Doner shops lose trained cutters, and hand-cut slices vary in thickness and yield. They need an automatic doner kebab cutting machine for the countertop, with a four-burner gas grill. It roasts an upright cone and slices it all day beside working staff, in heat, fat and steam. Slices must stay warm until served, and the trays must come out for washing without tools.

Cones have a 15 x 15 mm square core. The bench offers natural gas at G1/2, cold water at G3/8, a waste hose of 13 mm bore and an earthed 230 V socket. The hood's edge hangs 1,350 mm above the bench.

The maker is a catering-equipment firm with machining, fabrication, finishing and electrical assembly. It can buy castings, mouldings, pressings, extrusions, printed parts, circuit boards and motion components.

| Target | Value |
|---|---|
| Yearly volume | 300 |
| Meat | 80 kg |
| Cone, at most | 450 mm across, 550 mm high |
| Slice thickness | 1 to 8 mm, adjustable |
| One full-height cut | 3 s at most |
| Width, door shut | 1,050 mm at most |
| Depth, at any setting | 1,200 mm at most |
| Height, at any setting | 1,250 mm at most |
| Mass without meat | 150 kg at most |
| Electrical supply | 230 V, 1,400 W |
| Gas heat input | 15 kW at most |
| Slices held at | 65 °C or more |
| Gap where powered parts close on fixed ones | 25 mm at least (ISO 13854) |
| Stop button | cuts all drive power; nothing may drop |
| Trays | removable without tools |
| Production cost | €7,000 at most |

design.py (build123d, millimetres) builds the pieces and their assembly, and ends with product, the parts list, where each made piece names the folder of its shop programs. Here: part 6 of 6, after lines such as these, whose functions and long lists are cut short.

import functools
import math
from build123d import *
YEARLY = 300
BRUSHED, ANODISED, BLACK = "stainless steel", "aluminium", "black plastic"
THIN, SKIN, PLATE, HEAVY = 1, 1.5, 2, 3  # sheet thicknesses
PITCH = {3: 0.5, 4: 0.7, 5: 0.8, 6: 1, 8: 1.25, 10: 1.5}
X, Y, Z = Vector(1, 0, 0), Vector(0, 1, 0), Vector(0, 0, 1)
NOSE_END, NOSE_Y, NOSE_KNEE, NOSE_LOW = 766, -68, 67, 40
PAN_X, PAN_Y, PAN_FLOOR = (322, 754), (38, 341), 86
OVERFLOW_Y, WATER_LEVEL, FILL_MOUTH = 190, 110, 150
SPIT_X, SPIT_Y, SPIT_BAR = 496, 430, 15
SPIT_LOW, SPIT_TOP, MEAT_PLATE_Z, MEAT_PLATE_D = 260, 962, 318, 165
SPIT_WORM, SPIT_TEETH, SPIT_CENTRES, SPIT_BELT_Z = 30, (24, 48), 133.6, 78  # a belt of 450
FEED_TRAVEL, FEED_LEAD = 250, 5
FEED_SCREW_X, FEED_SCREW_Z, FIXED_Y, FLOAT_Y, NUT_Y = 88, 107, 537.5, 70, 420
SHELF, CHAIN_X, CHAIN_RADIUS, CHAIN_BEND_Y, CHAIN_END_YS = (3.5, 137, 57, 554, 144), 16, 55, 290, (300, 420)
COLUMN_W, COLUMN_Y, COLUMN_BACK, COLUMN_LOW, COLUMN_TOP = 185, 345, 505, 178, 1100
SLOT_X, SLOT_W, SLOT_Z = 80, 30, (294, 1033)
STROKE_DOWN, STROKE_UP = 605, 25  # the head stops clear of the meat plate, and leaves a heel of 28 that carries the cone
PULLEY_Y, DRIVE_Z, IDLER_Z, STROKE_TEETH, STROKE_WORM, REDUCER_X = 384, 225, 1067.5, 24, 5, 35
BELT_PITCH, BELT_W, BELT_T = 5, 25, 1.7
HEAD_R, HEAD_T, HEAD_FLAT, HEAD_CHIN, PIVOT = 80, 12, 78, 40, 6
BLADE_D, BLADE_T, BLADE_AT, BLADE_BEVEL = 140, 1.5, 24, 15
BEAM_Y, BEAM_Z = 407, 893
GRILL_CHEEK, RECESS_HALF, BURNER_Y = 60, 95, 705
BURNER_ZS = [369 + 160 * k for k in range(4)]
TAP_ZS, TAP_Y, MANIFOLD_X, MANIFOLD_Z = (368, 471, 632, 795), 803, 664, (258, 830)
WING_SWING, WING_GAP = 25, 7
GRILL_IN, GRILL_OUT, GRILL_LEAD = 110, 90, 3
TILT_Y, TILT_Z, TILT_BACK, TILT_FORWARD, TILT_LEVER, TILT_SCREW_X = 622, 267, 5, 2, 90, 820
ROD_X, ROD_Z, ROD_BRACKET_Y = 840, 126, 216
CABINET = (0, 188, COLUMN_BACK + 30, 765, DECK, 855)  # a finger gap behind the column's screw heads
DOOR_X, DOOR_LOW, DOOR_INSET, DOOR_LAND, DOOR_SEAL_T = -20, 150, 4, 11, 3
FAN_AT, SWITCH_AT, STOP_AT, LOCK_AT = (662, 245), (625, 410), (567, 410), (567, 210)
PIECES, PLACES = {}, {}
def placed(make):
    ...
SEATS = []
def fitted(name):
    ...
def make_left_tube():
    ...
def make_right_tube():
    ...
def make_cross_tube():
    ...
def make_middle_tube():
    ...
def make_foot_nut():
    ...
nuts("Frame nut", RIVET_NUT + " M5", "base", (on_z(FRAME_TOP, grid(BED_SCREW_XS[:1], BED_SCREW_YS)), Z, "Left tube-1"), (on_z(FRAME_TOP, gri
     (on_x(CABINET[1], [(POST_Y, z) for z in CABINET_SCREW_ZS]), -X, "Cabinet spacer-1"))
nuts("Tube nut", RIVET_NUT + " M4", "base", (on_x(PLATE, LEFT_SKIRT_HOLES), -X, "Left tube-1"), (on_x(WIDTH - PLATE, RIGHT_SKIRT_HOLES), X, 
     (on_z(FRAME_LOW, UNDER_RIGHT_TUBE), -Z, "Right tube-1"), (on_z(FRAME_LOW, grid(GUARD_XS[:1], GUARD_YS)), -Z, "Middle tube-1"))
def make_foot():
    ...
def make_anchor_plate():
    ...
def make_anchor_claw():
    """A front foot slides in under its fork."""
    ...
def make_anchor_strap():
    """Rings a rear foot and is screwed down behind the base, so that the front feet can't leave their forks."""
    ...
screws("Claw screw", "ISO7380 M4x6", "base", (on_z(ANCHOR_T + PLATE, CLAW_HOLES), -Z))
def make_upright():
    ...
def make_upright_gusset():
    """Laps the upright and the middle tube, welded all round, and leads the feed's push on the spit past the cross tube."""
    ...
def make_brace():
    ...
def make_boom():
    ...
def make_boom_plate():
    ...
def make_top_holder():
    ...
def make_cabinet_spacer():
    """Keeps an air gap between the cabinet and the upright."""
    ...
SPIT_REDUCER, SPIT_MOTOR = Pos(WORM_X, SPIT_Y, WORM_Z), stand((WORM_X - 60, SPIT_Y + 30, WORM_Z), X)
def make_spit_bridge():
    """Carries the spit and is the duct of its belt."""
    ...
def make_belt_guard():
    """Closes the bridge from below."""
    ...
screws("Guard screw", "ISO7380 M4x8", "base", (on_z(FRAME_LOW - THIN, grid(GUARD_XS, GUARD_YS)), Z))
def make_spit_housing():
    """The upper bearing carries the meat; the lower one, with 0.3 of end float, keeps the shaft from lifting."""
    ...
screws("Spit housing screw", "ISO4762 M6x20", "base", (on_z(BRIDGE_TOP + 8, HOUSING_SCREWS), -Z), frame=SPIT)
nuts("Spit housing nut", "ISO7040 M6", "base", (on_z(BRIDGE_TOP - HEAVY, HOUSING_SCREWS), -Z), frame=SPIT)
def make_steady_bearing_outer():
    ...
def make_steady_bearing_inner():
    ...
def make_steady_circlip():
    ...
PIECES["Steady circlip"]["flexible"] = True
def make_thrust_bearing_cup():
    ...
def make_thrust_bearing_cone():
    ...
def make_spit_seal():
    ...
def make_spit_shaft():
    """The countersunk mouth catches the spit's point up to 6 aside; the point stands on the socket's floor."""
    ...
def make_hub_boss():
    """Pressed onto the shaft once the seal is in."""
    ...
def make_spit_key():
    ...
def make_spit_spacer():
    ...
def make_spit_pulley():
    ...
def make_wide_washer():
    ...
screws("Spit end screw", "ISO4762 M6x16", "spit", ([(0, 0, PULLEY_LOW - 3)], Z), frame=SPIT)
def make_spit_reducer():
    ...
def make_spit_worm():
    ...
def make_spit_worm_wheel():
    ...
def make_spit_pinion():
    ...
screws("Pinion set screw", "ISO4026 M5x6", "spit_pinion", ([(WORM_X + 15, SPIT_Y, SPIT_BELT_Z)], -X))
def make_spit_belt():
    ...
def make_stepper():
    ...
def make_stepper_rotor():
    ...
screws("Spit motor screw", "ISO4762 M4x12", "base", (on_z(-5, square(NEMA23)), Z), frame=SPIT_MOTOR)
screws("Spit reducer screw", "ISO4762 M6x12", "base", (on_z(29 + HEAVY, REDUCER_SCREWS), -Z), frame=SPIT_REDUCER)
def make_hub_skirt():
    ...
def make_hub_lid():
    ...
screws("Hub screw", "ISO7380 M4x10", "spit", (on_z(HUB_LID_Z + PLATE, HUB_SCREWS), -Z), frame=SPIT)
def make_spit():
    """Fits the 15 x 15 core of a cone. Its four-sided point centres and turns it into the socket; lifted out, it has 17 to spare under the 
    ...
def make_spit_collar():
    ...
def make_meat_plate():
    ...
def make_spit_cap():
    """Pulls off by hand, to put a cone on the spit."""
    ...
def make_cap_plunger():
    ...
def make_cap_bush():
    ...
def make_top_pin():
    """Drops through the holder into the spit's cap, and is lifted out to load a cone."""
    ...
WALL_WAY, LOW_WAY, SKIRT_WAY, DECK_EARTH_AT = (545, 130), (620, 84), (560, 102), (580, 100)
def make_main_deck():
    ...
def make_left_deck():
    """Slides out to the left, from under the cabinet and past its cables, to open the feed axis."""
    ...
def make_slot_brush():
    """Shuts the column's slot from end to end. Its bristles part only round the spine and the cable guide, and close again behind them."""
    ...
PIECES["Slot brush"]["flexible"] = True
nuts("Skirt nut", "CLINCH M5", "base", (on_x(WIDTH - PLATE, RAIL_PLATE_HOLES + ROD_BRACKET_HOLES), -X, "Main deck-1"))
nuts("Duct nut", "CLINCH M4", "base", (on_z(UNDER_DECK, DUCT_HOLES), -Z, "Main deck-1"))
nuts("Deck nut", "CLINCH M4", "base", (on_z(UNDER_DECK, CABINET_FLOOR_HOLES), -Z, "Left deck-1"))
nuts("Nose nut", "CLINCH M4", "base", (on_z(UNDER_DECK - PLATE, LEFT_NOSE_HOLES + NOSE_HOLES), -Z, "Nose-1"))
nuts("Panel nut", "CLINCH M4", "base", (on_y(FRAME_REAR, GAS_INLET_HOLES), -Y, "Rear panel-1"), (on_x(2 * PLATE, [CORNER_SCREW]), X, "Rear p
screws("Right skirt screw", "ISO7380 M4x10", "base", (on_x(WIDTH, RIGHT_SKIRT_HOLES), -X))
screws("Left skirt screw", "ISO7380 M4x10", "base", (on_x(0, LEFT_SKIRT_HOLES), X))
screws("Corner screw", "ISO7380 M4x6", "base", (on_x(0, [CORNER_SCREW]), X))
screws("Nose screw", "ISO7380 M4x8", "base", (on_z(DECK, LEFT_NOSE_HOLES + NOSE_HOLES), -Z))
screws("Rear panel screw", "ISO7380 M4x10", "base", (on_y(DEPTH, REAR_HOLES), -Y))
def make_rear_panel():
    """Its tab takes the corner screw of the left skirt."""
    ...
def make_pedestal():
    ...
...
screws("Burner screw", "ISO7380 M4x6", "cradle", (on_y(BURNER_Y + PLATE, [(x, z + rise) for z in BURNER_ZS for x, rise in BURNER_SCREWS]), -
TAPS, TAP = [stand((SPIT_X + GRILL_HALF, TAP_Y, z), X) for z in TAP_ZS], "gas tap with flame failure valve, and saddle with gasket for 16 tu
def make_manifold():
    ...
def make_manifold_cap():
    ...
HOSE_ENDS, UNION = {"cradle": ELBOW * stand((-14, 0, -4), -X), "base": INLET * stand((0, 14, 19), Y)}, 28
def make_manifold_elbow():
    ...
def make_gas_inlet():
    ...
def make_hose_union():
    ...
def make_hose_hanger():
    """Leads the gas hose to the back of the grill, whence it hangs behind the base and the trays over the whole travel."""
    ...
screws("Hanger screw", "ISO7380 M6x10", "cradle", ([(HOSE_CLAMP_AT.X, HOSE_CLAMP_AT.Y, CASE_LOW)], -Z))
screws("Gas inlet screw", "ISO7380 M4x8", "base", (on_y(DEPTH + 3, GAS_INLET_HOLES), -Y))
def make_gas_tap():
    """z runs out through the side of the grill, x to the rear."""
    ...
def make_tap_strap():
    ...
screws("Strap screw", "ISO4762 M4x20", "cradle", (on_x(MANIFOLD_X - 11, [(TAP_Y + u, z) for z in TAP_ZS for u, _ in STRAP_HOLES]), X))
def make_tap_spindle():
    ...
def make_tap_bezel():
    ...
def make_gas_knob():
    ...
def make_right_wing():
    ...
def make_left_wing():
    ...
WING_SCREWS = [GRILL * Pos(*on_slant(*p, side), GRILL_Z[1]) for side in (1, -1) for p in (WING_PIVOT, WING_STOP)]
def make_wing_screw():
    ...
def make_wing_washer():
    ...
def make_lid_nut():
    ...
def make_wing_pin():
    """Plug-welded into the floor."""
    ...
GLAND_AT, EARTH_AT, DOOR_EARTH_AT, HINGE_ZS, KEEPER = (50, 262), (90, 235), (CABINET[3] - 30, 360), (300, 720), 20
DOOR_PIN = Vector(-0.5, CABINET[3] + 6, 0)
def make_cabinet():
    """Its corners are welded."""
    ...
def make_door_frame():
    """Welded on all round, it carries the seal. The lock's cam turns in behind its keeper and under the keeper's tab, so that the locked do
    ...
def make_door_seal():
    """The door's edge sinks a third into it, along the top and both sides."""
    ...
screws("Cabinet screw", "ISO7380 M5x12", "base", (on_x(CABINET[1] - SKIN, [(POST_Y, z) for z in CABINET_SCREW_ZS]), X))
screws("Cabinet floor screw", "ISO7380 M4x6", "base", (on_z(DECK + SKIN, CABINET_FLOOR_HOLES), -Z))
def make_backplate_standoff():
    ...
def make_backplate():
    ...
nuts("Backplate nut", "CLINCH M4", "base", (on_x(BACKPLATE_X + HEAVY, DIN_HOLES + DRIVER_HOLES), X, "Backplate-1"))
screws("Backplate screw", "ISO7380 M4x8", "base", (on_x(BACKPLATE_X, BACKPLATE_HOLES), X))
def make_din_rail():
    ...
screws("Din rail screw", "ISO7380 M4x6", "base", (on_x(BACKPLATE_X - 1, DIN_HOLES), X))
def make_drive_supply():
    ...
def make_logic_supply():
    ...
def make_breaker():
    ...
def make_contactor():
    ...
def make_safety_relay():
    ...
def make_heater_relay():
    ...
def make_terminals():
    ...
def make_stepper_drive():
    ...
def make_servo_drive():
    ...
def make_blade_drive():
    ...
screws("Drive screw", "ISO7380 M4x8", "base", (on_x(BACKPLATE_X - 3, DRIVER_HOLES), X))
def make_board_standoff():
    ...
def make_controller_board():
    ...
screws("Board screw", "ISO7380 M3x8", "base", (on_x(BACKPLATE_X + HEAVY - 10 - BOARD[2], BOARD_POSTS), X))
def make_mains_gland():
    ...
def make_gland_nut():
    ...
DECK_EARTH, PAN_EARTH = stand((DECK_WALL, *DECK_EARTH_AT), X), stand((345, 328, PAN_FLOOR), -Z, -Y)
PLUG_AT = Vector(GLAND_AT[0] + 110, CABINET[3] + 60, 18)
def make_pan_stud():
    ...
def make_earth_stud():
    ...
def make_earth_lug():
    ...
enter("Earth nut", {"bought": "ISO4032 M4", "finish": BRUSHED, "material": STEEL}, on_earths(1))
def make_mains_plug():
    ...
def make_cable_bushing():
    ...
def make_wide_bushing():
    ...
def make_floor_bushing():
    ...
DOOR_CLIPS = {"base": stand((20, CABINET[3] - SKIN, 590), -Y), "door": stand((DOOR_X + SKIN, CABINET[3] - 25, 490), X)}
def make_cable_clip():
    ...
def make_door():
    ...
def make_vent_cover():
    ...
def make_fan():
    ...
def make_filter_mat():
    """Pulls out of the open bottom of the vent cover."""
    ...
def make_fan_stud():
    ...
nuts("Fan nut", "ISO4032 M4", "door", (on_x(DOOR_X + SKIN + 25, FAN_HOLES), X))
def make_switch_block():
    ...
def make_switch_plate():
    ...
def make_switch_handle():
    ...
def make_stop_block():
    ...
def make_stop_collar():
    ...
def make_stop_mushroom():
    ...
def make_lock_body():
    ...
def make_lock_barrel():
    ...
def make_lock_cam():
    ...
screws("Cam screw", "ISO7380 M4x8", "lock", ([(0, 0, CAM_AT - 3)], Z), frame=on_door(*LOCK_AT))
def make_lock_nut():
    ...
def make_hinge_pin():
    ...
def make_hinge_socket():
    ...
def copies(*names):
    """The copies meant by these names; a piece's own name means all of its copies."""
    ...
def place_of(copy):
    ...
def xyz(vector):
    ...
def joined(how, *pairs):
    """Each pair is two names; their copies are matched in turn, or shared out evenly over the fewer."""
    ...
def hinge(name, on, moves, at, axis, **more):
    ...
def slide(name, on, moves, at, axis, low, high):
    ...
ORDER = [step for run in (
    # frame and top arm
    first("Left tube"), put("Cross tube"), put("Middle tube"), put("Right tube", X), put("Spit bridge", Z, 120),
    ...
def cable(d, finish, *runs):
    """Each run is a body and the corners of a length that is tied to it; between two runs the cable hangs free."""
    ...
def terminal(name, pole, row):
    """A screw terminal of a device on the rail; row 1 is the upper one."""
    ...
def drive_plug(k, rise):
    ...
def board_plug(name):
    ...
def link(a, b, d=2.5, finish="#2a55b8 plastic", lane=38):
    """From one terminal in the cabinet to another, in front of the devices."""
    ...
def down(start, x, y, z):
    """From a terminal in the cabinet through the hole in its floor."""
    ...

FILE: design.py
def to_door(start, beside, z, *rest):
    """Crosses to the door between two clips, in a length that twists next to the hinge."""
    fixed, moving = (Plane(at).from_local_coords((beside, 0, 8.5)) for at in DOOR_CLIPS.values())
    return ("base", start, (38, start.Y, start.Z), (38, 690, 640), fixed + Z * 50, fixed - Z * 8), ("door", moving + Z * 8, (moving.X, moving.Y, z), *rest)


CHAIN_Z = SHELF_TOP + 10


def in_chain(beside, z):
    """The two legs of the energy chain, up to the ends of its bend."""
    fixed, moving = CHAIN_X - beside, CHAIN_X + 2 * CHAIN_RADIUS + beside
    return Vector(fixed, CHAIN_BEND_Y, z), Vector(moving, CHAIN_BEND_Y, z)


def to_column(start, x, y, lane, *rest):
    """Through the energy chain and the cable guide. lane: its place in the chain, sideways and up, and its x and y in the guide's neck."""
    beside, up, neck_x, neck_y = lane
    z = CHAIN_Z + up
    fixed, moving = in_chain(beside, z)
    return ("base", *down(start, x, y, z), (fixed.X, 470, z), fixed), ("column", moving, (moving.X, neck_y, z), (neck_x, neck_y, z - 3), (neck_x, neck_y, rest[0][2]), *rest)


def to_arm(start, x, y, lane, level, riser, lift, z, *rest):
    """Goes on from the loop clamp by a hanging loop, 500 long and of radius 38, behind the belt to the coupler, and from there through the bracket into the arm."""
    rear, front, pocket, loop_x, beside = LOOP_Y, COUPLER_AT[0], BELT_FACE - 5.3, RIDER_X[0] - lift, RIDER_X[0] - 6.5
    loop = to_column(start, x, y, lane, (riser, rear, level), (riser, rear, LOOP_TOP), (loop_x, rear, LOOP_TOP), (loop_x, rear, LOOP_CLAMP_Z[0] - LOOP_HANG))
    return (cable(LOOP_D, GREY, *loop, ("arm", (loop_x, front, COUPLER_AT[1] - 25), (loop_x, front, COUPLER_AT[1] - 15))),
            cable(5, SILICONE, ("arm", (loop_x, front, COUPLER_AT[1] + 15), (loop_x, front, z), (beside, 390, z), (beside, pocket, z), (82, pocket, z), (82, ARM_MID_Y, z), *rest)))


def head_point(x, y, z):
    return HEAD_PLANE.from_local_coords((x, y, z))


GREY, MAINS, EARTH, RED, ORANGE = "#6f7378 plastic", "black rubber", "#8fb52a plastic", "#c0281e plastic", "#d9641e rubber"
SILICONE = "#6f7378 rubber"  # the arm's own leads are silicone-insulated, for 180 C
SERVO_SOCKETS = [Plane(STROKE_MOTOR).from_local_coords((36, 10, z)) for z in (-40, -125)]
FEED_PLUGS = [Plane(FEED_MOTOR).from_local_coords((*spot, -70)) for spot in FEED_SOCKETS]
CHAIN_LEGS, HOSE_KNEE = in_chain(0, CHAIN_Z), HOSE_CLAMP_AT + HOSE_WAY * 35
SCREEN_SIDES = [SLOPE.from_local_coords((SCREEN[0] + u, SCREEN[1], -15)) for u in (-56, 56)]
HOSE_FROM, HOSE_TO = (Plane(at).from_local_coords((0, 0, UNION)) for at in HOSE_ENDS.values())
PAN_LUG = Plane(PAN_EARTH).from_local_coords((0, 14, 3.4))
RECEIVER = Vector(SENSOR_WAY_X, BEAM_Y + 3, BEAM_Z)
CABLES = [
    # mains and earth
    cable(8, MAINS, ("base", PLUG_AT, (GLAND_AT[0], PLUG_AT.Y, PLUG_AT.Z), (GLAND_AT[0], PLUG_AT.Y, GLAND_AT[1]), (GLAND_AT[0], 690, GLAND_AT[1]), (GLAND_AT[0], 595, 280),
                     terminal("Terminals", 1, -1) - X * 50, terminal("Terminals", 1, -1))),
    cable(6, MAINS, *to_door(terminal("Terminals", 1, 1), -2, SWITCH_AT[1] + 10, (-10, SWITCH_AT[0] + 22, SWITCH_AT[1] + 10))),
    cable(6, MAINS, *to_door(terminal("Breaker", 0, 1), 4, SWITCH_AT[1] - 10, (-10, SWITCH_AT[0] + 22, SWITCH_AT[1] - 10))),
    link(terminal("Breaker", 0, -1), terminal("Drive supply", 0, -1), 5, MAINS), link(terminal("Breaker", 1, -1), terminal("Logic supply", 0, -1), 5, MAINS),
    link(terminal("Breaker", 1, -1), terminal("Heater relay", 0, -1), 5, MAINS, 60),
    cable(6, MAINS, ("base", *down(terminal("Heater relay", 1, -1), 125, 580, 150), (165, 545, 130), (215, 545, 130), (215, 515, 110), (215, 340, 110), (215, 272, 80), (365, 272, 80))),
    cable(3, EARTH, ("base", terminal("Terminals", 0, -1), terminal("Terminals", 0, -1) - X * 40, (EARTH_AT[0], 600, 268), (EARTH_AT[0], CABINET[3] - 4, 268), (EARTH_AT[0], CABINET[3] - 4, EARTH_AT[1] + 14))),
    cable(3, EARTH, ("base", terminal("Terminals", 0, 1), (38, 601, 356), (38, 690, 640), (20, CABINET[3] - 15, 640), (20, CABINET[3] - 15, 582)), ("door", (-14.5, DOOR_EARTH_AT[0], 498), (-14.5, DOOR_EARTH_AT[0], 440), (-16, DOOR_EARTH_AT[0], 400), (-16, DOOR_EARTH_AT[0], DOOR_EARTH_AT[1] + 14))),
    cable(3, EARTH, ("base", *down(terminal("Terminals", 2, -1), 120, 574, 150), (165, 539, 123), (212, 539, 123), (212, 560, 145), (194.5, DECK_EARTH_AT[0], 145), (194.5, DECK_EARTH_AT[0], DECK_EARTH_AT[1] + 14))),
    cable(3, EARTH, ("base", *down(terminal("Terminals", 2, 1), 122, 578, 150), (165, 551, 123), (222, 551, 123), (222, 520, 102), (222, 355, 102), (250, PAN_LUG.Y, PAN_LUG.Z), PAN_LUG)),
    *(link(terminal("Terminals", 3, row), terminal(supply, 1, -1), 3, EARTH) for row, supply in ((1, "Drive supply"), (-1, "Logic supply"))),
    # drive power, stop circuit and bus
    *(link(terminal(supply, out, -1), terminal("Contactor", pole, 1), 5, RED) for pole, (supply, out) in enumerate((("Drive supply", 3), ("Drive supply", 4), ("Logic supply", 2)))),
    *(link(terminal("Contactor", pole, -1), drive_plug(k, -44), 5, RED) for k, pole in enumerate((0, 0, 1, 2))),  # feed, spit, stroke, blade and grill
    link(terminal("Contactor", 2, -1), drive_plug(2, -30), 4, RED),  # 24 V for the brake
    *(link(drive_plug(k, -37), terminal("Drive supply" if k < 3 else "Logic supply", 5, -1), 3) for k in range(4)),  # 0 V, which passes the contactor by
    link(drive_plug(2, -24), terminal("Logic supply", 5, -1), 3),  # 0 V of the brake
    link(terminal("Logic supply", 3, -1), terminal("Safety relay", 0, 1), 4), link(terminal("Logic supply", 4, -1), board_plug("supply"), 4),
    link(terminal("Safety relay", 2, -1), terminal("Contactor", 3, -1), 4), link(terminal("Safety relay", 1, 1), board_plug("safety"), 4),
    cable(4, GREY, *to_door(terminal("Safety relay", 2, 1), -8, 460, (-10, STOP_AT[0], 460), (-10, STOP_AT[0], STOP_AT[1] + 21))),
    cable(4, GREY, *to_door(board_plug("fan"), 9, 335, (-10, FAN_AT[0] + 30, 335), (-10, FAN_AT[0] + 30, FAN_AT[1] + 60))),
    link(board_plug("heater"), terminal("Heater relay", 0, 1), 4), link(board_plug("drives"), drive_plug(3, 44), 4, GREY),
    *(link(drive_plug(k + 1, 34), drive_plug(k, 44), 4, GREY) for k in range(3)),
    # in the base
    *(cable(d, GREY, ("base", *down(drive_plug(0, rise), x, 618, 148), (plug.X, 706, 148), (plug.X, 706, plug.Z), plug)) for d, rise, x, plug in ((6, -14, 104, FEED_PLUGS[0]), (5, 14, 94, FEED_PLUGS[1]))),
    cable(6, GREY, ("base", *down(drive_plug(1, -14), 115, 576, 152), (165, 540, 137), (230, 540, 137), (230, 522, 113), (230, SPIT_Y + 63, 113))),
    cable(4, GREY, ("base", *down(board_plug("feed"), 135, 590, 90), (FEED_SWITCHES[1][0], 545, 90), (FEED_SWITCHES[1][0], FEED_SWITCHES[1][1] + 13, 90))),
    cable(4, GREY, ("base", *down(board_plug("feed"), 132, 584, 90), (183, 540, 90), (183, 170, 90), (FEED_SWITCHES[0][0], 145, 90), (FEED_SWITCHES[0][0], FEED_SWITCHES[0][1] + 13, 90))),
    cable(5, GREY, ("base", *down(board_plug("screen"), 137, 598, 96), (184, 550, 96), (184, 90, 96), (170, 30, 120), SCREEN_SIDES[1] + X * 30, SCREEN_SIDES[1])),
    cable(4, GREY, ("base", SCREEN_SIDES[0], SCREEN_SIDES[0] - X * 16, (SCREEN_SIDES[0].X - 16, -35, REMOTE_AT[1]), (REMOTE_AT[0] - 8, -35, REMOTE_AT[1]), (REMOTE_AT[0] - 8, NOSE_Y + 14, REMOTE_AT[1]))),
    *(cable(2, RED, ("base", *((x, NOSE_Y + back, REMOTE_AT[1] + rise) for x, back in ((REMOTE_AT[0] + 10, 14), (REMOTE_AT[0] + 10, 28), (REMOTE_SWITCH_AT[0], 28), (REMOTE_SWITCH_AT[0], 16)))))
      for rise in (-2, 2)),
    # to the grill's slide, by a loop that rolls between the skirt and the drive box
    *(cable(d, MAINS, ("base", *down(start, 128, LOW_WAY[0] + off, LOW_WAY[1]), (260, LOW_WAY[0] + off, LOW_WAY[1]), (700, SKIRT_WAY[0], SKIRT_WAY[1] + off), (lane, SKIRT_WAY[0], SKIRT_WAY[1] + off), (lane, 665, SKIRT_WAY[1] + off)),
            ("slide", (lane, 665, CHEEK_WAY[1]), *rest))
      for d, start, off, lane, rest in ((5, drive_plug(3, 14), 2, 791, [(791, *CHEEK_WAY), (ROD_X + 5, *CHEEK_WAY), (ROD_X + 5, CHEEK_WAY[0], ROD_Z + 96), (ROD_X + 5, GEARMOTOR_Y + 22, ROD_Z + 96)]),
                                        (3, board_plug("grill"), -3, 797, [(797, 530, CHEEK_WAY[1]), (790, 530, HOME_AT[1]), (790, HOME_AT[0] - 13, HOME_AT[1])]))),
    cable(15, BLACK, ("base", (CHAIN_LEGS[0].X, CHAIN_END_YS[0], CHAIN_Z), CHAIN_LEGS[0]), ("column", CHAIN_LEGS[1], (CHAIN_LEGS[1].X, CHAIN_END_YS[1], CHAIN_Z))),
    *(cable(d, finish, *to_column(drive_plug(2, rise), x, 606, lane, (146, lane[3], level), (108, socket.Y, level), (riser, socket.Y, level), (riser, socket.Y, socket.Z), socket))
      for d, finish, rise, x, lane, level, riser, socket in ((7, ORANGE, -14, 90, (3.5, -3, 179, 483), 205, 68, SERVO_SOCKETS[0]), (5, MAINS, 14, 100, (0, 3.5, 180, 490), 213, 78, SERVO_SOCKETS[1]))),
    cable(4, GREY, *to_column(board_plug("stroke"), 86, 598, (5, 3.5, 175, 488), (158, 484, 240), (162, STROKE_SWITCHES[0][0], 240), (162, STROKE_SWITCHES[0][0], STROKE_SWITCHES[0][1] - 13))),
    cable(3, GREY, ("column", (162, STROKE_SWITCHES[0][0], STROKE_SWITCHES[0][1] + 13), (162, STROKE_SWITCHES[1][0], STROKE_SWITCHES[1][1] - 13))),
    *to_arm(drive_plug(3, -14), 104, 590, (-3.5, -3, 180, LOOP_Y), 226, RISER_XS[0], COUPLER_LIFTS[0], 968, (400, ARM_MID_Y, 968), (425, 328, MOTOR_WAY[1] + 2), (MOTOR_WAY[0], 328, MOTOR_WAY[1] + 2),
            head_point(34, -31, -78), head_point(36, -31, MOTOR_AT - 49), head_point(36, -6, MOTOR_AT - 49)),
    *to_arm(board_plug("sensors"), 110, 598, (-5, 3.5, 175, LOOP_Y), 220, RISER_XS[1], COUPLER_LIFTS[1], 962, (SENSOR_WAY_X - 2, ARM_MID_Y, 962), (SENSOR_WAY_X - 2, ARM_MID_Y, BEAM_Z), RECEIVER - Y * 10),
    *(cable(2, SILICONE, ("arm", RECEIVER + Y * 10, RECEIVER + Y * 14, (SENSOR_WAY_X, y - 14, z), (SENSOR_WAY_X, y - 7, z)) if z != BEAM_Z else ("arm", RECEIVER + Y * 10, (SENSOR_WAY_X, y - 7, z))) for y, z in THERMOMETERS),
    cable(4, SILICONE, ("arm", RECEIVER + Z * 10, RECEIVER + Z * 26, (SENSOR_WAY_X + 3, ARM_MID_Y, BEAM_Z + 26), (SENSOR_WAY_X + 3, ARM_MID_Y, 956), (EMITTER_MID, ARM_MID_Y, 956), (EMITTER_MID, ARM_MID_Y, BEAM_Z + 12))),
    # gas
    cable(HOSE_D, ORANGE, ("cradle", HOSE_FROM, HOSE_KNEE, HOSE_KNEE + Vector(-30, 0, -50)), ("base", HOSE_TO + X * 20, HOSE_TO)),  # long enough for the grill's rearmost place, and 8 or more behind the base at its foremost
    *(cable(6, "copper", ("cradle", (699, TAP_Y - 24, tap), (699, 757, tap), (660, 757, tap), (620, 757, burner), (SPIT_X + 87, 757, burner))) for tap, burner in zip(TAP_ZS, BURNER_ZS)),
    *(cable(2.5, "copper", ("cradle", (SPIT_X, BURNER_Y + 10, burner + PROBE_RISE), (SPIT_X, 845, burner + PROBE_RISE), (620, 845, burner + PROBE_RISE), (685, 845, tap), (685, TAP_Y + 22, tap)))
      for tap, burner in zip(TAP_ZS, BURNER_ZS)),
]

if __name__ == "__main__":
    assembly = Compound(children=[
        *placed(make_left_tube),  # Left tube
        *placed(make_right_tube),  # Right tube
        *placed(make_cross_tube),  # Cross tube
        *placed(make_middle_tube),  # Middle tube
        *placed(make_foot_nut),  # Foot nut
        *fitted("Frame nut"),  # Frame nut
        *fitted("Tube nut"),  # Tube nut
        *placed(make_foot),  # Foot
        *placed(make_anchor_plate),  # Anchor plate
        *placed(make_anchor_claw),  # Anchor claw
        *placed(make_anchor_strap),  # Anchor strap
        *fitted("Claw screw"),  # Claw screw
        *placed(make_upright),  # Upright
        *placed(make_upright_gusset),  # Upright gusset
        *placed(make_brace),  # Brace
        *placed(make_boom),  # Boom
        *placed(make_boom_plate),  # Boom plate
        *placed(make_top_holder),  # Top holder
        *placed(make_cabinet_spacer),  # Cabinet spacer
        *placed(make_spit_bridge),  # Spit bridge
        *placed(make_belt_guard),  # Belt guard
        *fitted("Guard screw"),  # Guard screw
        *placed(make_spit_housing),  # Spit housing
        *fitted("Spit housing screw"),  # Spit housing screw
        *fitted("Spit housing nut"),  # Spit housing nut
        *placed(make_steady_bearing_outer),  # Steady bearing outer
        *placed(make_steady_bearing_inner),  # Steady bearing inner
        *placed(make_steady_circlip),  # Steady circlip
        *placed(make_thrust_bearing_cup),  # Thrust bearing cup
        *placed(make_thrust_bearing_cone),  # Thrust bearing cone
        *placed(make_spit_seal),  # Spit seal
        *placed(make_spit_shaft),  # Spit shaft
        *placed(make_hub_boss),  # Hub boss
        *placed(make_spit_key),  # Spit key
        *placed(make_spit_spacer),  # Spit spacer
        *placed(make_spit_pulley),  # Spit pulley
        *placed(make_wide_washer),  # Wide washer
        *fitted("Spit end screw"),  # Spit end screw
        *placed(make_spit_reducer),  # Spit reducer
        *placed(make_spit_worm),  # Spit worm
        *placed(make_spit_worm_wheel),  # Spit worm wheel
        *placed(make_spit_pinion),  # Spit pinion
        *fitted("Pinion set screw"),  # Pinion set screw
        *placed(make_spit_belt),  # Spit belt
        *placed(make_stepper),  # Stepper
        *placed(make_stepper_rotor),  # Stepper rotor
        *fitted("Spit motor screw"),  # Spit motor screw
        *fitted("Spit reducer screw"),  # Spit reducer screw
        *placed(make_hub_skirt),  # Hub skirt
        *placed(make_hub_lid),  # Hub lid
        *fitted("Hub screw"),  # Hub screw
        *placed(make_spit),  # Spit
        *placed(make_spit_collar),  # Spit collar
        *placed(make_meat_plate),  # Meat plate
        *placed(make_spit_cap),  # Spit cap
        *placed(make_cap_plunger),  # Cap plunger
        *placed(make_cap_bush),  # Cap bush
        *placed(make_top_pin),  # Top pin
        *placed(make_main_deck),  # Main deck
        *placed(make_left_deck),  # Left deck
        *placed(make_slot_brush),  # Slot brush
        *fitted("Skirt nut"),  # Skirt nut
        *fitted("Duct nut"),  # Duct nut
        *fitted("Deck nut"),  # Deck nut
        *fitted("Nose nut"),  # Nose nut
        *fitted("Panel nut"),  # Panel nut
        *fitted("Right skirt screw"),  # Right skirt screw
        *fitted("Left skirt screw"),  # Left skirt screw
        *fitted("Corner screw"),  # Corner screw
        *fitted("Nose screw"),  # Nose screw
        *fitted("Rear panel screw"),  # Rear panel screw
        *placed(make_rear_panel),  # Rear panel
        *placed(make_pedestal),  # Pedestal
        *placed(make_duct_gasket),  # Duct gasket
        *placed(make_duct_plate),  # Duct plate
        *fitted("Duct screw"),  # Duct screw
        *placed(make_deck_strip),  # Deck strip
        *placed(make_nose),  # Nose
        *placed(make_nose_cheek),  # Nose cheek
        *placed(make_fascia),  # Fascia
        *placed(make_touch_screen),  # Touch screen
        *placed(make_screen_stud),  # Screen stud
        *fitted("Screen nut"),  # Screen nut
        *placed(make_remote_receiver),  # Remote receiver
        *placed(make_remote_switch),  # Remote switch
        *placed(make_remote_nut),  # Remote nut
        *placed(make_water_pan),  # Water pan
        *placed(make_pan_end),  # Pan end
        *placed(make_overflow_pipe),  # Overflow pipe
        *placed(make_fill_pipe),  # Fill pipe
        *placed(make_pan_heater),  # Pan heater
        *placed(make_pan_elbow),  # Pan elbow
        *placed(make_overflow_tail),  # Overflow tail
        *placed(make_fill_insert),  # Fill insert
        *placed(make_pan_nipple),  # Pan nipple
        *placed(make_pipe_saddle),  # Pipe saddle
        *fitted("Saddle screw"),  # Saddle screw
        *placed(make_water_valve),  # Water valve
        *placed(make_drain_handle),  # Drain handle
        *placed(make_fill_handle),  # Fill handle
        *placed(make_meat_tray),  # Meat tray
        *placed(make_meat_tray_side),  # Meat tray side
        *placed(make_strainer),  # Strainer
        *placed(make_funnel),  # Funnel
        *placed(make_drip_tray),  # Drip tray
        *placed(make_left_drip_tray),  # Left drip tray
        *placed(make_tray_kerb),  # Tray kerb
        *placed(make_side_tray),  # Side tray
        *placed(make_side_tray_rim),  # Side tray rim
        *placed(make_short_tray_foot),  # Short tray foot
        *placed(make_long_tray_foot),  # Long tray foot
        *placed(make_bed),  # Bed
        *fitted("Bed screw"),  # Bed screw
        *placed(make_feed_rail),  # Feed rail
        *placed(make_feed_block),  # Feed block
        *fitted("Feed rail screw"),  # Feed rail screw
        *placed(make_ball_screw),  # Ball screw
        *placed(make_ball_nut),  # Ball nut
        *placed(make_nut_housing),  # Nut housing
        *fitted("Ball nut screw"),  # Ball nut screw
        *placed(make_fixed_block),  # Fixed block

        *placed(make_fixed_block_rings),  # Fixed block rings
        *placed(make_floating_block),  # Floating block
        *placed(make_floating_block_ring),  # Floating block ring
        *fitted("Support screw"),  # Support screw
        *placed(make_feed_coupling),  # Feed coupling
        *placed(make_feed_motor_plate),  # Feed motor plate
        *placed(make_feed_motor),  # Feed motor
        *placed(make_feed_rotor),  # Feed rotor
        *fitted("Motor plate screw"),  # Motor plate screw
        *fitted("Feed motor screw"),  # Feed motor screw
        *placed(make_feed_carriage),  # Feed carriage
        *fitted("Feed block screw"),  # Feed block screw
        *fitted("Nut housing screw"),  # Nut housing screw
        *placed(make_chain_shelf),  # Chain shelf
        *fitted("Shelf screw"),  # Shelf screw
        *placed(make_chain_end),  # Chain end
        *placed(make_shelf_stud),  # Shelf stud
        *fitted("Shelf nut"),  # Shelf nut
        *placed(make_cable_guide),  # Cable guide
        *fitted("Guide screw"),  # Guide screw
        *placed(make_spine),  # Spine
        *fitted("Spine screw"),  # Spine screw
        *placed(make_spine_dowel),  # Spine dowel
        *placed(make_stroke_rail),  # Stroke rail
        *placed(make_stroke_block),  # Stroke block
        *fitted("Stroke rail screw"),  # Stroke rail screw
        *placed(make_buffer_block),  # Buffer block
        *fitted("Buffer block screw"),  # Buffer block screw
        *placed(make_buffer),  # Buffer
        *placed(make_end_switch),  # End switch
        *fitted("Switch screw"),  # Switch screw
        *placed(make_home_spacer),  # Home spacer
        *fitted("Home switch screw"),  # Home switch screw
        *placed(make_column_floor),  # Column floor
        *fitted("Floor screw"),  # Floor screw
        *fitted("Stroke reducer screw"),  # Stroke reducer screw
        *placed(make_stroke_reducer),  # Stroke reducer
        *placed(make_stroke_worm),  # Stroke worm
        *placed(make_stroke_worm_wheel),  # Stroke worm wheel
        *placed(make_servo),  # Servo
        *placed(make_servo_rotor),  # Servo rotor
        *fitted("Servo screw"),  # Servo screw
        *placed(make_stroke_pulley),  # Stroke pulley
        *fitted("Pulley set screw"),  # Pulley set screw
        *placed(make_idler_pulley),  # Idler pulley
        *placed(make_idler_rings),  # Idler rings
        *placed(make_idler_axle),  # Idler axle
        *placed(make_idler_block),  # Idler block
        *placed(make_idler_washer),  # Idler washer
        *placed(make_end_washer),  # End washer
        *fitted("Idler end screw"),  # Idler end screw
        *fitted("Idler screw"),  # Idler screw
        *fitted("Jack screw"),  # Jack screw
        *placed(make_stroke_belt),  # Stroke belt
        *placed(make_stroke_carriage),  # Stroke carriage
        *placed(make_arm_coupler),  # Arm coupler
        *placed(make_loop_clamp),  # Loop clamp
        *fitted("Loop clamp screw"),  # Loop clamp screw
        *fitted("Coupler screw"),  # Coupler screw
        *fitted("Stroke block screw"),  # Stroke block screw
        *placed(make_arm_bracket),  # Arm bracket
        *placed(make_arm_dowel),  # Arm dowel
        *fitted("Bracket screw"),  # Bracket screw
        *fitted("Arm screw"),  # Arm screw
        *placed(make_belt_clamp),  # Belt clamp
        *fitted("Belt clamp screw"),  # Belt clamp screw
        *placed(make_column_cover),  # Column cover
        *placed(make_cover_splice),  # Cover splice
        *placed(make_badge_plate),  # Badge plate
        *placed(make_column_shell),  # Column shell
        *placed(make_column_liner),  # Column liner
        *placed(make_liner_cap),  # Liner cap
        *placed(make_column_side),  # Column side
        *placed(make_column_lid),  # Column lid
        *fitted("Lid screw"),  # Lid screw
        *fitted("Liner nut"),  # Liner nut
        *fitted("Shell nut"),  # Shell nut
        *fitted("Splice screw"),  # Splice screw
        *fitted("Cover screw"),  # Cover screw
        *fitted("Shell screw"),  # Shell screw
        *fitted("Side screw"),  # Side screw
        *placed(make_arm_tube),  # Arm tube
        *placed(make_arm_cap),  # Arm cap
        *placed(make_arm_nut_plate),  # Arm nut plate
        *placed(make_sensor_housing),  # Sensor housing
        *placed(make_sensor_shield),  # Sensor shield
        *placed(make_sensor_carrier),  # Sensor carrier
        *fitted("Carrier screw"),  # Carrier screw
        *placed(make_laser_receiver),  # Laser receiver
        *placed(make_thermometer),  # Thermometer
        *placed(make_sensor_window),  # Sensor window
        *placed(make_emitter_housing),  # Emitter housing
        *placed(make_laser_emitter),  # Laser emitter
        *placed(make_aiming_screw),  # Aiming screw
        *fitted("Stem set screw"),  # Stem set screw
        *fitted("Emitter nut"),  # Emitter nut
        *fitted("Emitter screw"),  # Emitter screw
        *placed(make_head_saddle),  # Head saddle
        *placed(make_spindle_housing),  # Spindle housing
        *placed(make_head_plate),  # Head plate
        *placed(make_guard_pin),  # Guard pin
        *fitted("Head screw"),  # Head screw
        *placed(make_spindle_bearing_outer),  # Spindle bearing outer
        *placed(make_spindle_bearing_inner),  # Spindle bearing inner
        *placed(make_spindle_spacer),  # Spindle spacer
        *placed(make_spindle_circlip),  # Spindle circlip
        *placed(make_spindle_seal),  # Spindle seal
        *placed(make_spindle),  # Spindle
        *placed(make_blade),  # Blade
        *placed(make_blade_screw),  # Blade screw
        *placed(make_blade_motor),  # Blade motor
        *placed(make_blade_rotor),  # Blade rotor
        *placed(make_blade_coupling),  # Blade coupling
        *fitted("Blade motor screw"),  # Blade motor screw
        *placed(make_motor_cover),  # Motor cover
        *placed(make_cover_floor),  # Cover floor
        *fitted("Saddle nut"),  # Saddle nut
        *fitted("Motor cover screw"),  # Motor cover screw
        *placed(make_shoe),  # Shoe
        *placed(make_blade_cover),  # Blade cover
        *placed(make_shoe_pivot),  # Shoe pivot
        *placed(make_flanged_screw),  # Flanged screw
        *placed(make_thickness_screw),  # Thickness screw
        *fitted("Thickness nut"),  # Thickness nut
        *placed(make_thickness_spring),  # Thickness spring
        *placed(make_grill_shaft),  # Grill shaft
        *placed(make_long_grill_shaft),  # Long grill shaft
        *placed(make_left_post),  # Left post
        *placed(make_right_post),  # Right post
        *placed(make_post_plate),  # Post plate
        *placed(make_post_stay),  # Post stay
        *fitted("Post screw"),  # Post screw
        *fitted("Post plate screw"),  # Post plate screw
        *fitted("Left shaft screw"),  # Left shaft screw
        *fitted("Right shaft screw"),  # Right shaft screw
        *placed(make_buffer_ring),  # Buffer ring
        *placed(make_bushing_block),  # Bushing block
        *placed(make_short_block),  # Short block
        *placed(make_ball_bushing),  # Ball bushing
        *placed(make_left_cheek),  # Left cheek
        *placed(make_inner_cheek),  # Inner cheek
        *placed(make_right_cheek),  # Right cheek
        *fitted("Left block screw"),  # Left block screw
        *fitted("Right block screw"),  # Right block screw
        *fitted("Tilt stop screw"),  # Tilt stop screw
        *placed(make_left_bush),  # Left bush
        *placed(make_right_bush),  # Right bush
        *placed(make_drive_box),  # Drive box
        *fitted("Box screw"),  # Box screw
        *placed(make_grill_motor),  # Grill motor
        *placed(make_lead_nut),  # Lead nut
        *placed(make_lead_screw),  # Lead screw
        *fitted("Grill motor screw"),  # Grill motor screw
        *placed(make_rod_bracket),  # Rod bracket
        *fitted("Rod bracket screw"),  # Rod bracket screw
        *placed(make_rod_sleeve),  # Rod sleeve
        *placed(make_rod_knob),  # Rod knob
        *placed(make_tilt_nut),  # Tilt nut
        *placed(make_tilt_knob),  # Tilt knob
        *fitted("Tilt stop nut"),  # Tilt stop nut
        *placed(make_cradle_beam),  # Cradle beam
        *placed(make_cradle_arm),  # Cradle arm
        *placed(make_left_pin),  # Left pin
        *placed(make_right_pin),  # Right pin
        *placed(make_tilt_lever),  # Tilt lever
        *fitted("Lever screw"),  # Lever screw
        *placed(make_grill_right_side),  # Grill right side
        *placed(make_grill_left_side),  # Grill left side
        *placed(make_burner_frame),  # Burner frame
        *placed(make_grill_floor),  # Grill floor
        *placed(make_grill_nut),  # Grill nut
        *placed(make_grill_lid),  # Grill lid
        *placed(make_grill_back),  # Grill back
        *fitted("Case nut"),  # Case nut
        *fitted("Case screw"),  # Case screw
        *fitted("Back screw"),  # Back screw
        *fitted("Grill bolt"),  # Grill bolt
        *placed(make_burner),  # Burner
        *placed(make_burner_plaque),  # Burner plaque
        *placed(make_burner_mesh),  # Burner mesh
        *placed(make_injector),  # Injector
        *placed(make_thermocouple),  # Thermocouple
        *fitted("Burner screw"),  # Burner screw
        *placed(make_manifold),  # Manifold
        *placed(make_manifold_cap),  # Manifold cap
        *placed(make_manifold_elbow),  # Manifold elbow
        *placed(make_gas_inlet),  # Gas inlet
        *placed(make_hose_union),  # Hose union
        *placed(make_hose_hanger),  # Hose hanger
        *fitted("Hanger screw"),  # Hanger screw
        *fitted("Gas inlet screw"),  # Gas inlet screw
        *placed(make_gas_tap),  # Gas tap
        *placed(make_tap_strap),  # Tap strap
        *fitted("Strap screw"),  # Strap screw
        *placed(make_tap_spindle),  # Tap spindle
        *placed(make_tap_bezel),  # Tap bezel
        *placed(make_gas_knob),  # Gas knob
        *placed(make_right_wing),  # Right wing
        *placed(make_left_wing),  # Left wing
        *placed(make_wing_screw),  # Wing screw
        *placed(make_wing_washer),  # Wing washer
        *placed(make_lid_nut),  # Lid nut
        *placed(make_wing_pin),  # Wing pin
        *placed(make_cabinet),  # Cabinet
        *placed(make_door_frame),  # Door frame
        *placed(make_door_seal),  # Door seal
        *fitted("Cabinet screw"),  # Cabinet screw
        *fitted("Cabinet floor screw"),  # Cabinet floor screw
        *placed(make_backplate_standoff),  # Backplate standoff
        *placed(make_backplate),  # Backplate
        *fitted("Backplate nut"),  # Backplate nut
        *fitted("Backplate screw"),  # Backplate screw
        *placed(make_din_rail),  # Din rail
        *fitted("Din rail screw"),  # Din rail screw
        *placed(make_drive_supply),  # Drive supply
        *placed(make_logic_supply),  # Logic supply
        *placed(make_breaker),  # Breaker
        *placed(make_contactor),  # Contactor
        *placed(make_safety_relay),  # Safety relay
        *placed(make_heater_relay),  # Heater relay
        *placed(make_terminals),  # Terminals
        *placed(make_stepper_drive),  # Stepper drive
        *placed(make_servo_drive),  # Servo drive
        *placed(make_blade_drive),  # Blade drive
        *fitted("Drive screw"),  # Drive screw
        *placed(make_board_standoff),  # Board standoff
        *placed(make_controller_board),  # Controller board
        *fitted("Board screw"),  # Board screw
        *placed(make_mains_gland),  # Mains gland
        *placed(make_gland_nut),  # Gland nut
        *placed(make_pan_stud),  # Pan stud
        *placed(make_earth_stud),  # Earth stud
        *placed(make_earth_lug),  # Earth lug
        *fitted("Earth nut"),  # Earth nut
        *placed(make_mains_plug),  # Mains plug
        *placed(make_cable_bushing),  # Cable bushing
        *placed(make_wide_bushing),  # Wide bushing
        *placed(make_floor_bushing),  # Floor bushing
        *placed(make_cable_clip),  # Cable clip
        *placed(make_door),  # Door
        *placed(make_vent_cover),  # Vent cover
        *placed(make_fan),  # Fan
        *placed(make_filter_mat),  # Filter mat
        *placed(make_fan_stud),  # Fan stud
        *fitted("Fan nut"),  # Fan nut
        *placed(make_switch_block),  # Switch block
        *placed(make_switch_plate),  # Switch plate
        *placed(make_switch_handle),  # Switch handle
        *placed(make_stop_block),  # Stop block
        *placed(make_stop_collar),  # Stop collar
        *placed(make_stop_mushroom),  # Stop mushroom
        *placed(make_lock_body),  # Lock body
        *placed(make_lock_barrel),  # Lock barrel
        *placed(make_lock_cam),  # Lock cam
        *fitted("Cam screw"),  # Cam screw
        *placed(make_lock_nut),  # Lock nut
        *placed(make_hinge_pin),  # Hinge pin
        *placed(make_hinge_socket),  # Hinge socket
    ])

    bodies = {"base": []}

    for copy in copies(*PLACES):
        bodies.setdefault(place_of(copy)[0], []).append(copy)

    product = {
        "name": "Doner cutting robot",
        "yearly": YEARLY,
        "pieces": PIECES,
        "bodies": bodies,
        "joins": [
            *joined("weld", ("Cross tube", "Left tube"), ("Cross tube", "Right tube"), ("Middle tube", "Cross tube"), ("Spit bridge", "Middle tube"), ("Spit bridge", "Right tube"),
                    ("Upright", "Cross tube-2"), ("Upright", "Middle tube"), ("Upright gusset", "Upright"), ("Upright gusset", "Middle tube"),
                    ("Brace", "Upright"), ("Boom", "Brace"), ("Boom plate", "Boom"), ("Top holder", "Boom plate"), ("Cabinet spacer", "Upright"),
                    ("Pedestal", "Main deck"), ("Nose cheek", "Nose"), ("Hub skirt", "Hub lid"), ("Spit collar", "Spit"), ("Meat plate", "Spit collar"),
                    ("Cover floor", "Motor cover"), ("Arm cap", "Arm tube"), ("Arm nut plate", "Arm tube"), ("Head saddle", "Arm tube"), ("Sensor housing", "Arm tube"), ("Sensor shield", "Sensor housing"),
                    ("Right post", "Post plate"), ("Cradle arm", "Cradle beam"), ("Left pin", "Cradle beam"), ("Right pin", "Cradle beam"),
                    ("Burner frame", "Grill floor"), ("Grill right side", "Burner frame"), ("Grill left side", "Burner frame"), ("Grill lid", "Burner frame"), ("Grill nut", "Grill floor"),
                    ("Wing pin", "Grill floor"), ("Lid nut", "Grill lid"), ("Manifold cap", "Manifold"), ("Manifold elbow", "Manifold"), ("Pan stud", "Water pan"), ("Vent cover", "Door"), ("Hinge pin", "Cabinet"), ("Hinge socket", "Door"),
                    ("Post stay", "Post plate"), ("Post stay", "Right post-2"), ("Column liner", "Column shell"), ("Liner cap", "Column shell"), ("Liner cap", "Column liner"),
                    *((f"{size} tray foot-{k}", "Drip tray" if k < 3 else "Left drip tray") for size in ("Short", "Long") for k in (1, 2, 3, 4)),
                    *((f"Short tray foot-{k}", "Side tray") for k in (5, 6, 7, 8))),
            # Unbroken TIG seams, tried for leaks
            *joined("weld", ("Pan end", "Water pan"), ("Water pan", "Main deck"), ("Pan end", "Main deck"), ("Pan elbow", "Water pan"), ("Overflow pipe", "Water pan"), ("Fill pipe", "Water pan"),
                    ("Meat tray side", "Meat tray"), ("Tray kerb", "Left drip tray"), ("Side tray rim", "Side tray"), ("Door frame", "Cabinet")),
            *joined("crimp", ("Foot nut", "Cross tube")),
            *SEATS,
            *joined("press", ("Thrust bearing cup", "Spit housing"), ("Thrust bearing cone", "Spit shaft"), ("Steady bearing inner", "Spit shaft"), ("Spit seal", "Spit housing"),
                    ("Cap bush", "Spit cap"), ("Screen stud", "Nose"), ("Spine dowel", "Feed carriage"), ("Spindle bearing inner", "Spindle"), ("Spindle seal", "Spindle housing"),
                    ("Hub boss", "Spit shaft"), ("Cap plunger", "Spit cap"), ("Fill insert", "Pan nipple-2"), ("Idler axle", "Idler block"), ("Arm dowel", "Arm bracket"), ("Guard pin", "Head plate"),
                    ("Ball bushing-1", "Bushing block"), ("Ball bushing-2", "Bushing block"), ("Ball bushing-3", "Short block-1"), ("Ball bushing-4", "Short block-2"),
                    ("Left bush", "Left cheek"), ("Right bush-1", "Right cheek"), ("Right bush-2", "Inner cheek"), ("Gas knob", "Tap spindle"),
                    ("Backplate standoff", "Cabinet"), ("Board standoff", "Backplate"), ("Shelf stud", "Chain shelf"), ("Earth stud-1", "Cabinet"), ("Earth stud-2", "Main deck"), ("Earth stud-3", "Door"), ("Fan stud", "Door")),
            *joined("press", ("Floating block ring", "Ball screw")),  # the block's own circlip holds it on the screw's end
            *joined("press", ("Cable bushing-1", "Main deck"), ("Cable bushing-2", "Main deck"), ("Cable bushing-3", "Right cheek"), ("Cable bushing-4", "Arm tube"), ("Cable bushing-5", "Arm tube"),
                    ("Floor bushing", "Cabinet"), ("Wide bushing-1", "Main deck"), ("Wide bushing-2", "Spit bridge"), ("Wide bushing-3", "Spit bridge")),
            *joined("clamp", ("Feed coupling", "Ball screw"), ("Feed coupling", "Feed rotor"),
                    ("Blade coupling", "Spindle"), ("Blade coupling", "Blade rotor"), ("Gas tap", "Manifold"), ("Tap strap", "Manifold")),
            *joined("snap", ("Drive supply", "Din rail-1"), ("Logic supply", "Din rail-1"), ("Breaker", "Din rail-2"), ("Contactor", "Din rail-2"),
                    ("Safety relay", "Din rail-2"), ("Heater relay", "Din rail-2"), ("Terminals", "Din rail-2")),
            *joined("glue", ("Fascia", "Nose"), ("Deck strip", "Main deck"), ("Pan heater", "Water pan"), ("Sensor window", "Sensor housing"), ("Remote receiver", "Nose"),
                    ("Cable clip-1", "Cabinet"), ("Cable clip-2", "Door"), ("Slot brush", "Left deck"), ("Door seal", "Door frame"),
                    ("Buffer ring-1", "Bushing block"), ("Buffer ring-2", "Bushing block"), ("Buffer ring-3", "Short block-1"), ("Buffer ring-4", "Short block-2")),
            *joined("rests", ("Meat tray side", "Water pan"), ("Strainer", "Meat tray"), ("Funnel", "Main deck"), ("Short tray foot", "Main deck"), ("Long tray foot", "Main deck"),
                    ("Top pin", "Top holder"), ("Spit", "Spit shaft"), ("Spit cap", "Spit")),
        ],
        "joints": [
            slide("feed", "base", "column", (FEED_SCREW_X, NUT_Y, FEED_SCREW_Z), Y, -FEED_TRAVEL, 0),
            hinge("feed screw", "base", "feed_screw", FEED_AXIS.position, Y),
            slide("stroke", "column", "arm", (SLOT_X, COLUMN_Y, ARM_MID_Z), Z, -STROKE_DOWN, STROKE_UP),
            hinge("stroke pulley", "column", "stroke_pulley", STROKE_REDUCER.position, X),
            hinge("stroke idler", "column", "stroke_idler", IDLER.position, X),
            hinge("stroke rotor", "column", "stroke_rotor", STROKE_MOTOR.position, Z),
            hinge("blade", "arm", "blade", HEAD.position, SPINDLE_WAY),
            {"name": "thickness", "type": "screw", "on": "arm", "moves": "thickness", "at": xyz(ADJUSTER.position), "axis": xyz(SPINDLE_WAY), "pitch": PITCH[6], "range": [-3 * 360, 7 * 360],
             "holds_by": ["Thickness spring-1", "Thickness screw-1"]},
            hinge("shoe", "arm", "shoe", HEAD.position + SPINDLE_WAY * PIVOT, -X, range=[-2.3, 5.2]),
            hinge("spit", "base", "spit", (SPIT_X, SPIT_Y, SPIT_LOW), Z),
            hinge("spit pinion", "base", "spit_pinion", SPIT_REDUCER.position, Z),
            hinge("spit rotor", "base", "spit_rotor", SPIT_MOTOR.position, X),
            slide("grill", "base", "slide", (ROD_X, GEARMOTOR_Y, ROD_Z), Y, -GRILL_IN, GRILL_OUT),
            hinge("lead nut", "slide", "lead_nut", ROD_AXIS.position, Y),
            {"name": "tilt knob", "type": "screw", "on": "slide", "moves": "tilt_knob", "at": [TILT_SCREW_X, TILT_NUT_Y, TILT_SCREW_Z], "axis": xyz(Y), "pitch": PITCH[8], "range": [-KNOB_OUT * 360, KNOB_IN * 360]},
            hinge("tilt", "slide", "cradle", TILT_AXIS.position, X, range=[-TILT_BACK, TILT_FORWARD]),
            hinge("right wing", "cradle", "right_wing", WING_SCREWS[0].position, -Z, range=[0, WING_SWING], holds_by=["Wing washer-1", "Right wing-1"]),
            hinge("left wing", "cradle", "left_wing", WING_SCREWS[2].position, Z, range=[0, WING_SWING], holds_by=["Wing washer-3", "Left wing-1"]),
            *(hinge(f"tap {k + 1}", "cradle", f"tap_{k + 1}", at.position, X, range=[-90, 70]) for k, at in enumerate(TAPS)),  # shut, full flame as drawn, low flame
            *(hinge(name, "base", name, at.position + X * 30, Z, range=[0, 90]) for name, at in zip(("drain", "fill"), VALVES)),
            hinge("lock", "door", "lock", (DOOR_X, *LOCK_AT), X, range=[0, 90]),
            hinge("door", "base", "door", DOOR_PIN, -Z, range=[0, 200], after={"lock": 90}, holds_by="hand"),
        ],
        "stops": [
            {"joint": "feed", "at": -FEED_TRAVEL, "between": ["Feed carriage-1", "Buffer-1"]}, {"joint": "feed", "at": 0, "between": ["Feed carriage-1", "Buffer-2"]},
            {"joint": "stroke", "at": -STROKE_DOWN, "between": ["Stroke carriage-1", "Buffer-3"]}, {"joint": "stroke", "at": STROKE_UP, "between": ["Stroke carriage-1", "Buffer-4"]},
            {"joint": "grill", "at": -GRILL_IN, "between": ["Buffer ring-3", "Right post-1"]}, {"joint": "grill", "at": GRILL_OUT, "between": ["Buffer ring-4", "Right post-2"]},
            {"joint": "tilt knob", "at": -KNOB_OUT * 360, "between": ["Tilt stop nut-1", "Drive box-1"]}, {"joint": "tilt", "at": TILT_FORWARD, "between": ["Tilt lever-1", "Tilt stop screw-1"]},
            {"joint": "right wing", "at": WING_SWING, "between": ["Right wing-1", "Wing screw-2"]}, {"joint": "left wing", "at": WING_SWING, "between": ["Left wing-1", "Wing screw-4"]},
        ],
        "couples": [
            {"follows": "feed screw", "drive": "feed", "ratio": -360 / FEED_LEAD, "between": ["Ball screw-1", "Ball nut-1"], "unit": True},
            {"follows": "stroke pulley", "drive": "stroke", "ratio": -360 / (STROKE_TEETH * BELT_PITCH), "between": ["Stroke pulley-1", "Belt clamp-1"], "belt": "Stroke belt-1"},  # the clamp rides on its straight run
            {"follows": "stroke idler", "drive": "stroke pulley", "between": ["Idler pulley-1", "Stroke pulley-1"], "belt": "Stroke belt-1"},
            {"follows": "stroke rotor", "drive": "stroke pulley", "ratio": STROKE_WORM, "between": ["Stroke worm-1", "Stroke worm wheel-1"], "unit": True},
            {"follows": "spit pinion", "drive": "spit", "between": ["Spit pinion-1", "Spit pulley-1"], "belt": "Spit belt-1"},
            {"follows": "spit rotor", "drive": "spit pinion", "ratio": SPIT_WORM, "between": ["Spit worm-1", "Spit worm wheel-1"], "unit": True},
            {"follows": "lead nut", "drive": "grill", "ratio": 360 / GRILL_LEAD, "between": ["Lead nut-1", "Lead screw-1"], "unit": True},
        ],
        "followers": [
            {"joint": "shoe", "between": ["Shoe-1", "Thickness nut-1"], "toward": 1},
            {"joint": "tilt", "between": ["Tilt lever-1", "Tilt knob-1"], "toward": -1},
        ],
        "bends": [["Slot brush-1", "Spine-1"], ["Slot brush-1", "Cable guide-1"]],
        "springs": [{"copy": "Thickness spring-1", "from": ["arm", xyz(ADJUSTER.position)], "to": ["thickness", xyz(ADJUSTER.position - SPINDLE_WAY * ADJUSTER_GAP)]}],
        "drives": [
            {"joint": "feed", "by": ["Feed motor-1", "Feed rotor-1"], "rated": 300, "peak": 400, "speed": 80},
            {"joint": "stroke", "by": ["Servo-1", "Servo rotor-1"], "rated": 280, "peak": 520, "speed": 300, "brake": True},
            {"joint": "blade", "by": ["Blade motor-1", "Blade rotor-1"], "rated": 0.32, "peak": 0.55, "speed": 18000},
            {"joint": "spit", "by": ["Stepper-1", "Stepper rotor-1"], "rated": 20, "peak": 30, "speed": 18},
            {"joint": "grill", "by": ["Grill motor-1", "Lead nut-1"], "rated": 200, "peak": 400, "speed": 10},
        ],
        "tools": [
            {"on": "Head plate-1", "at": xyz(HEAD_PLANE.from_local_coords((0, -BLADE_D / 2, BLADE_AT + BLADE_T))), "payload_kg": 3},
            {"on": "Meat plate-1", "at": [SPIT_X, SPIT_Y, MEAT_PLATE_Z + HEAVY], "payload_kg": 80},
        ],
        # 230 V, 6 A: plug, gland, terminals, main switch, 30 mA residual-current breaker; from there the two supplies and, over its relay, the 600 W pan heater. Earth goes to both supplies and to studs in cabinet, door, deck and pan.
        # 48 V, 10 A, over the contactor's first pole: two stepper drives (feed motor with its encoder, in two cables, at 1.8 A, and spit motor at 2.8 A).
        # 48 V over its second pole: the servo drive (power with brake, and encoder, in two cables).
        # 24 V, 10 A, over its third pole: the two-axis drive (blade motor with Hall sensors, 6 A; grill motor with encoder, 2 A) and the servo drive's brake output (0.4 A). Each drive has its own 0 V lead back to its supply.
        # 24 V direct: safety relay and controller board. The board feeds and reads the five end switches, laser barrier, thermometers, screen and remote receiver,
        # switches heater relay and fan, and commands the drives over RS-485. The stop button drops the safety relay, that the contactor, and the brake closes.
        # With the button twisted free the relay closes again, but the drives stay disabled until start is pressed on the screen.
        "cables": CABLES,
        "order": ORDER,
        "show": [
            {"move": {"feed": -150, "grill": -60, "stroke": -20}, "seconds": 1},
            {"move": {"stroke": -560, "feed": -90, "blade": 2160}, "seconds": 1.6, "steady": True},
            {"move": {"feed": -200}, "seconds": 0.5},
            {"move": {"stroke": -20, "spit": 30}, "seconds": 1},
            {"move": {"feed": -150}, "seconds": 0.4},
            {"move": {"stroke": -560, "feed": -90, "blade": 4320}, "seconds": 1.6, "steady": True},
            {"move": {"feed": -200, "grill": 40, "spit": 120}, "seconds": 0.8},
            {"move": {"stroke": 0}, "seconds": 0.8},
        ],
        "tolerances": {"together": [["Spine", "Feed carriage"]]},  # the column is set square on its carriage, then reamed for the dowels
        "carries": [{"on": ["Meat plate-1"], "newtons": 800}],
        "spec": {"grams": 133000, "volts": 230, "watts": 1400,
                 "hot": {"Pan heater-1": 90, "Burner frame-1": 300, **dict.fromkeys(copies("Burner plaque"), 850)},
                 "mates": [["Gas inlet-1", "G1/2"]],
                 "flows": [{"of": "water", "bar": 0.1, "in": [*DRAIN_AT, PAN_FLOOR - 1], "out": xyz(VALVES[0].position + X * 54), "open": {"drain": 90}, "shut": {"drain": 0}, "bore": 8},
                           {"of": "water", "bar": 3, "in": xyz(VALVES[1].position + X * 54), "out": [*FILL_AT, FILL_MOUTH - 2], "open": {"fill": 90}, "shut": {"fill": 0}, "bore": 8},
                           {"of": "water", "bar": 0.1, "in": [*OVERFLOW_AT, WATER_LEVEL - 2], "out": xyz(OVERFLOW_TAIL.position - X * 32), "bore": 8}]},
    }
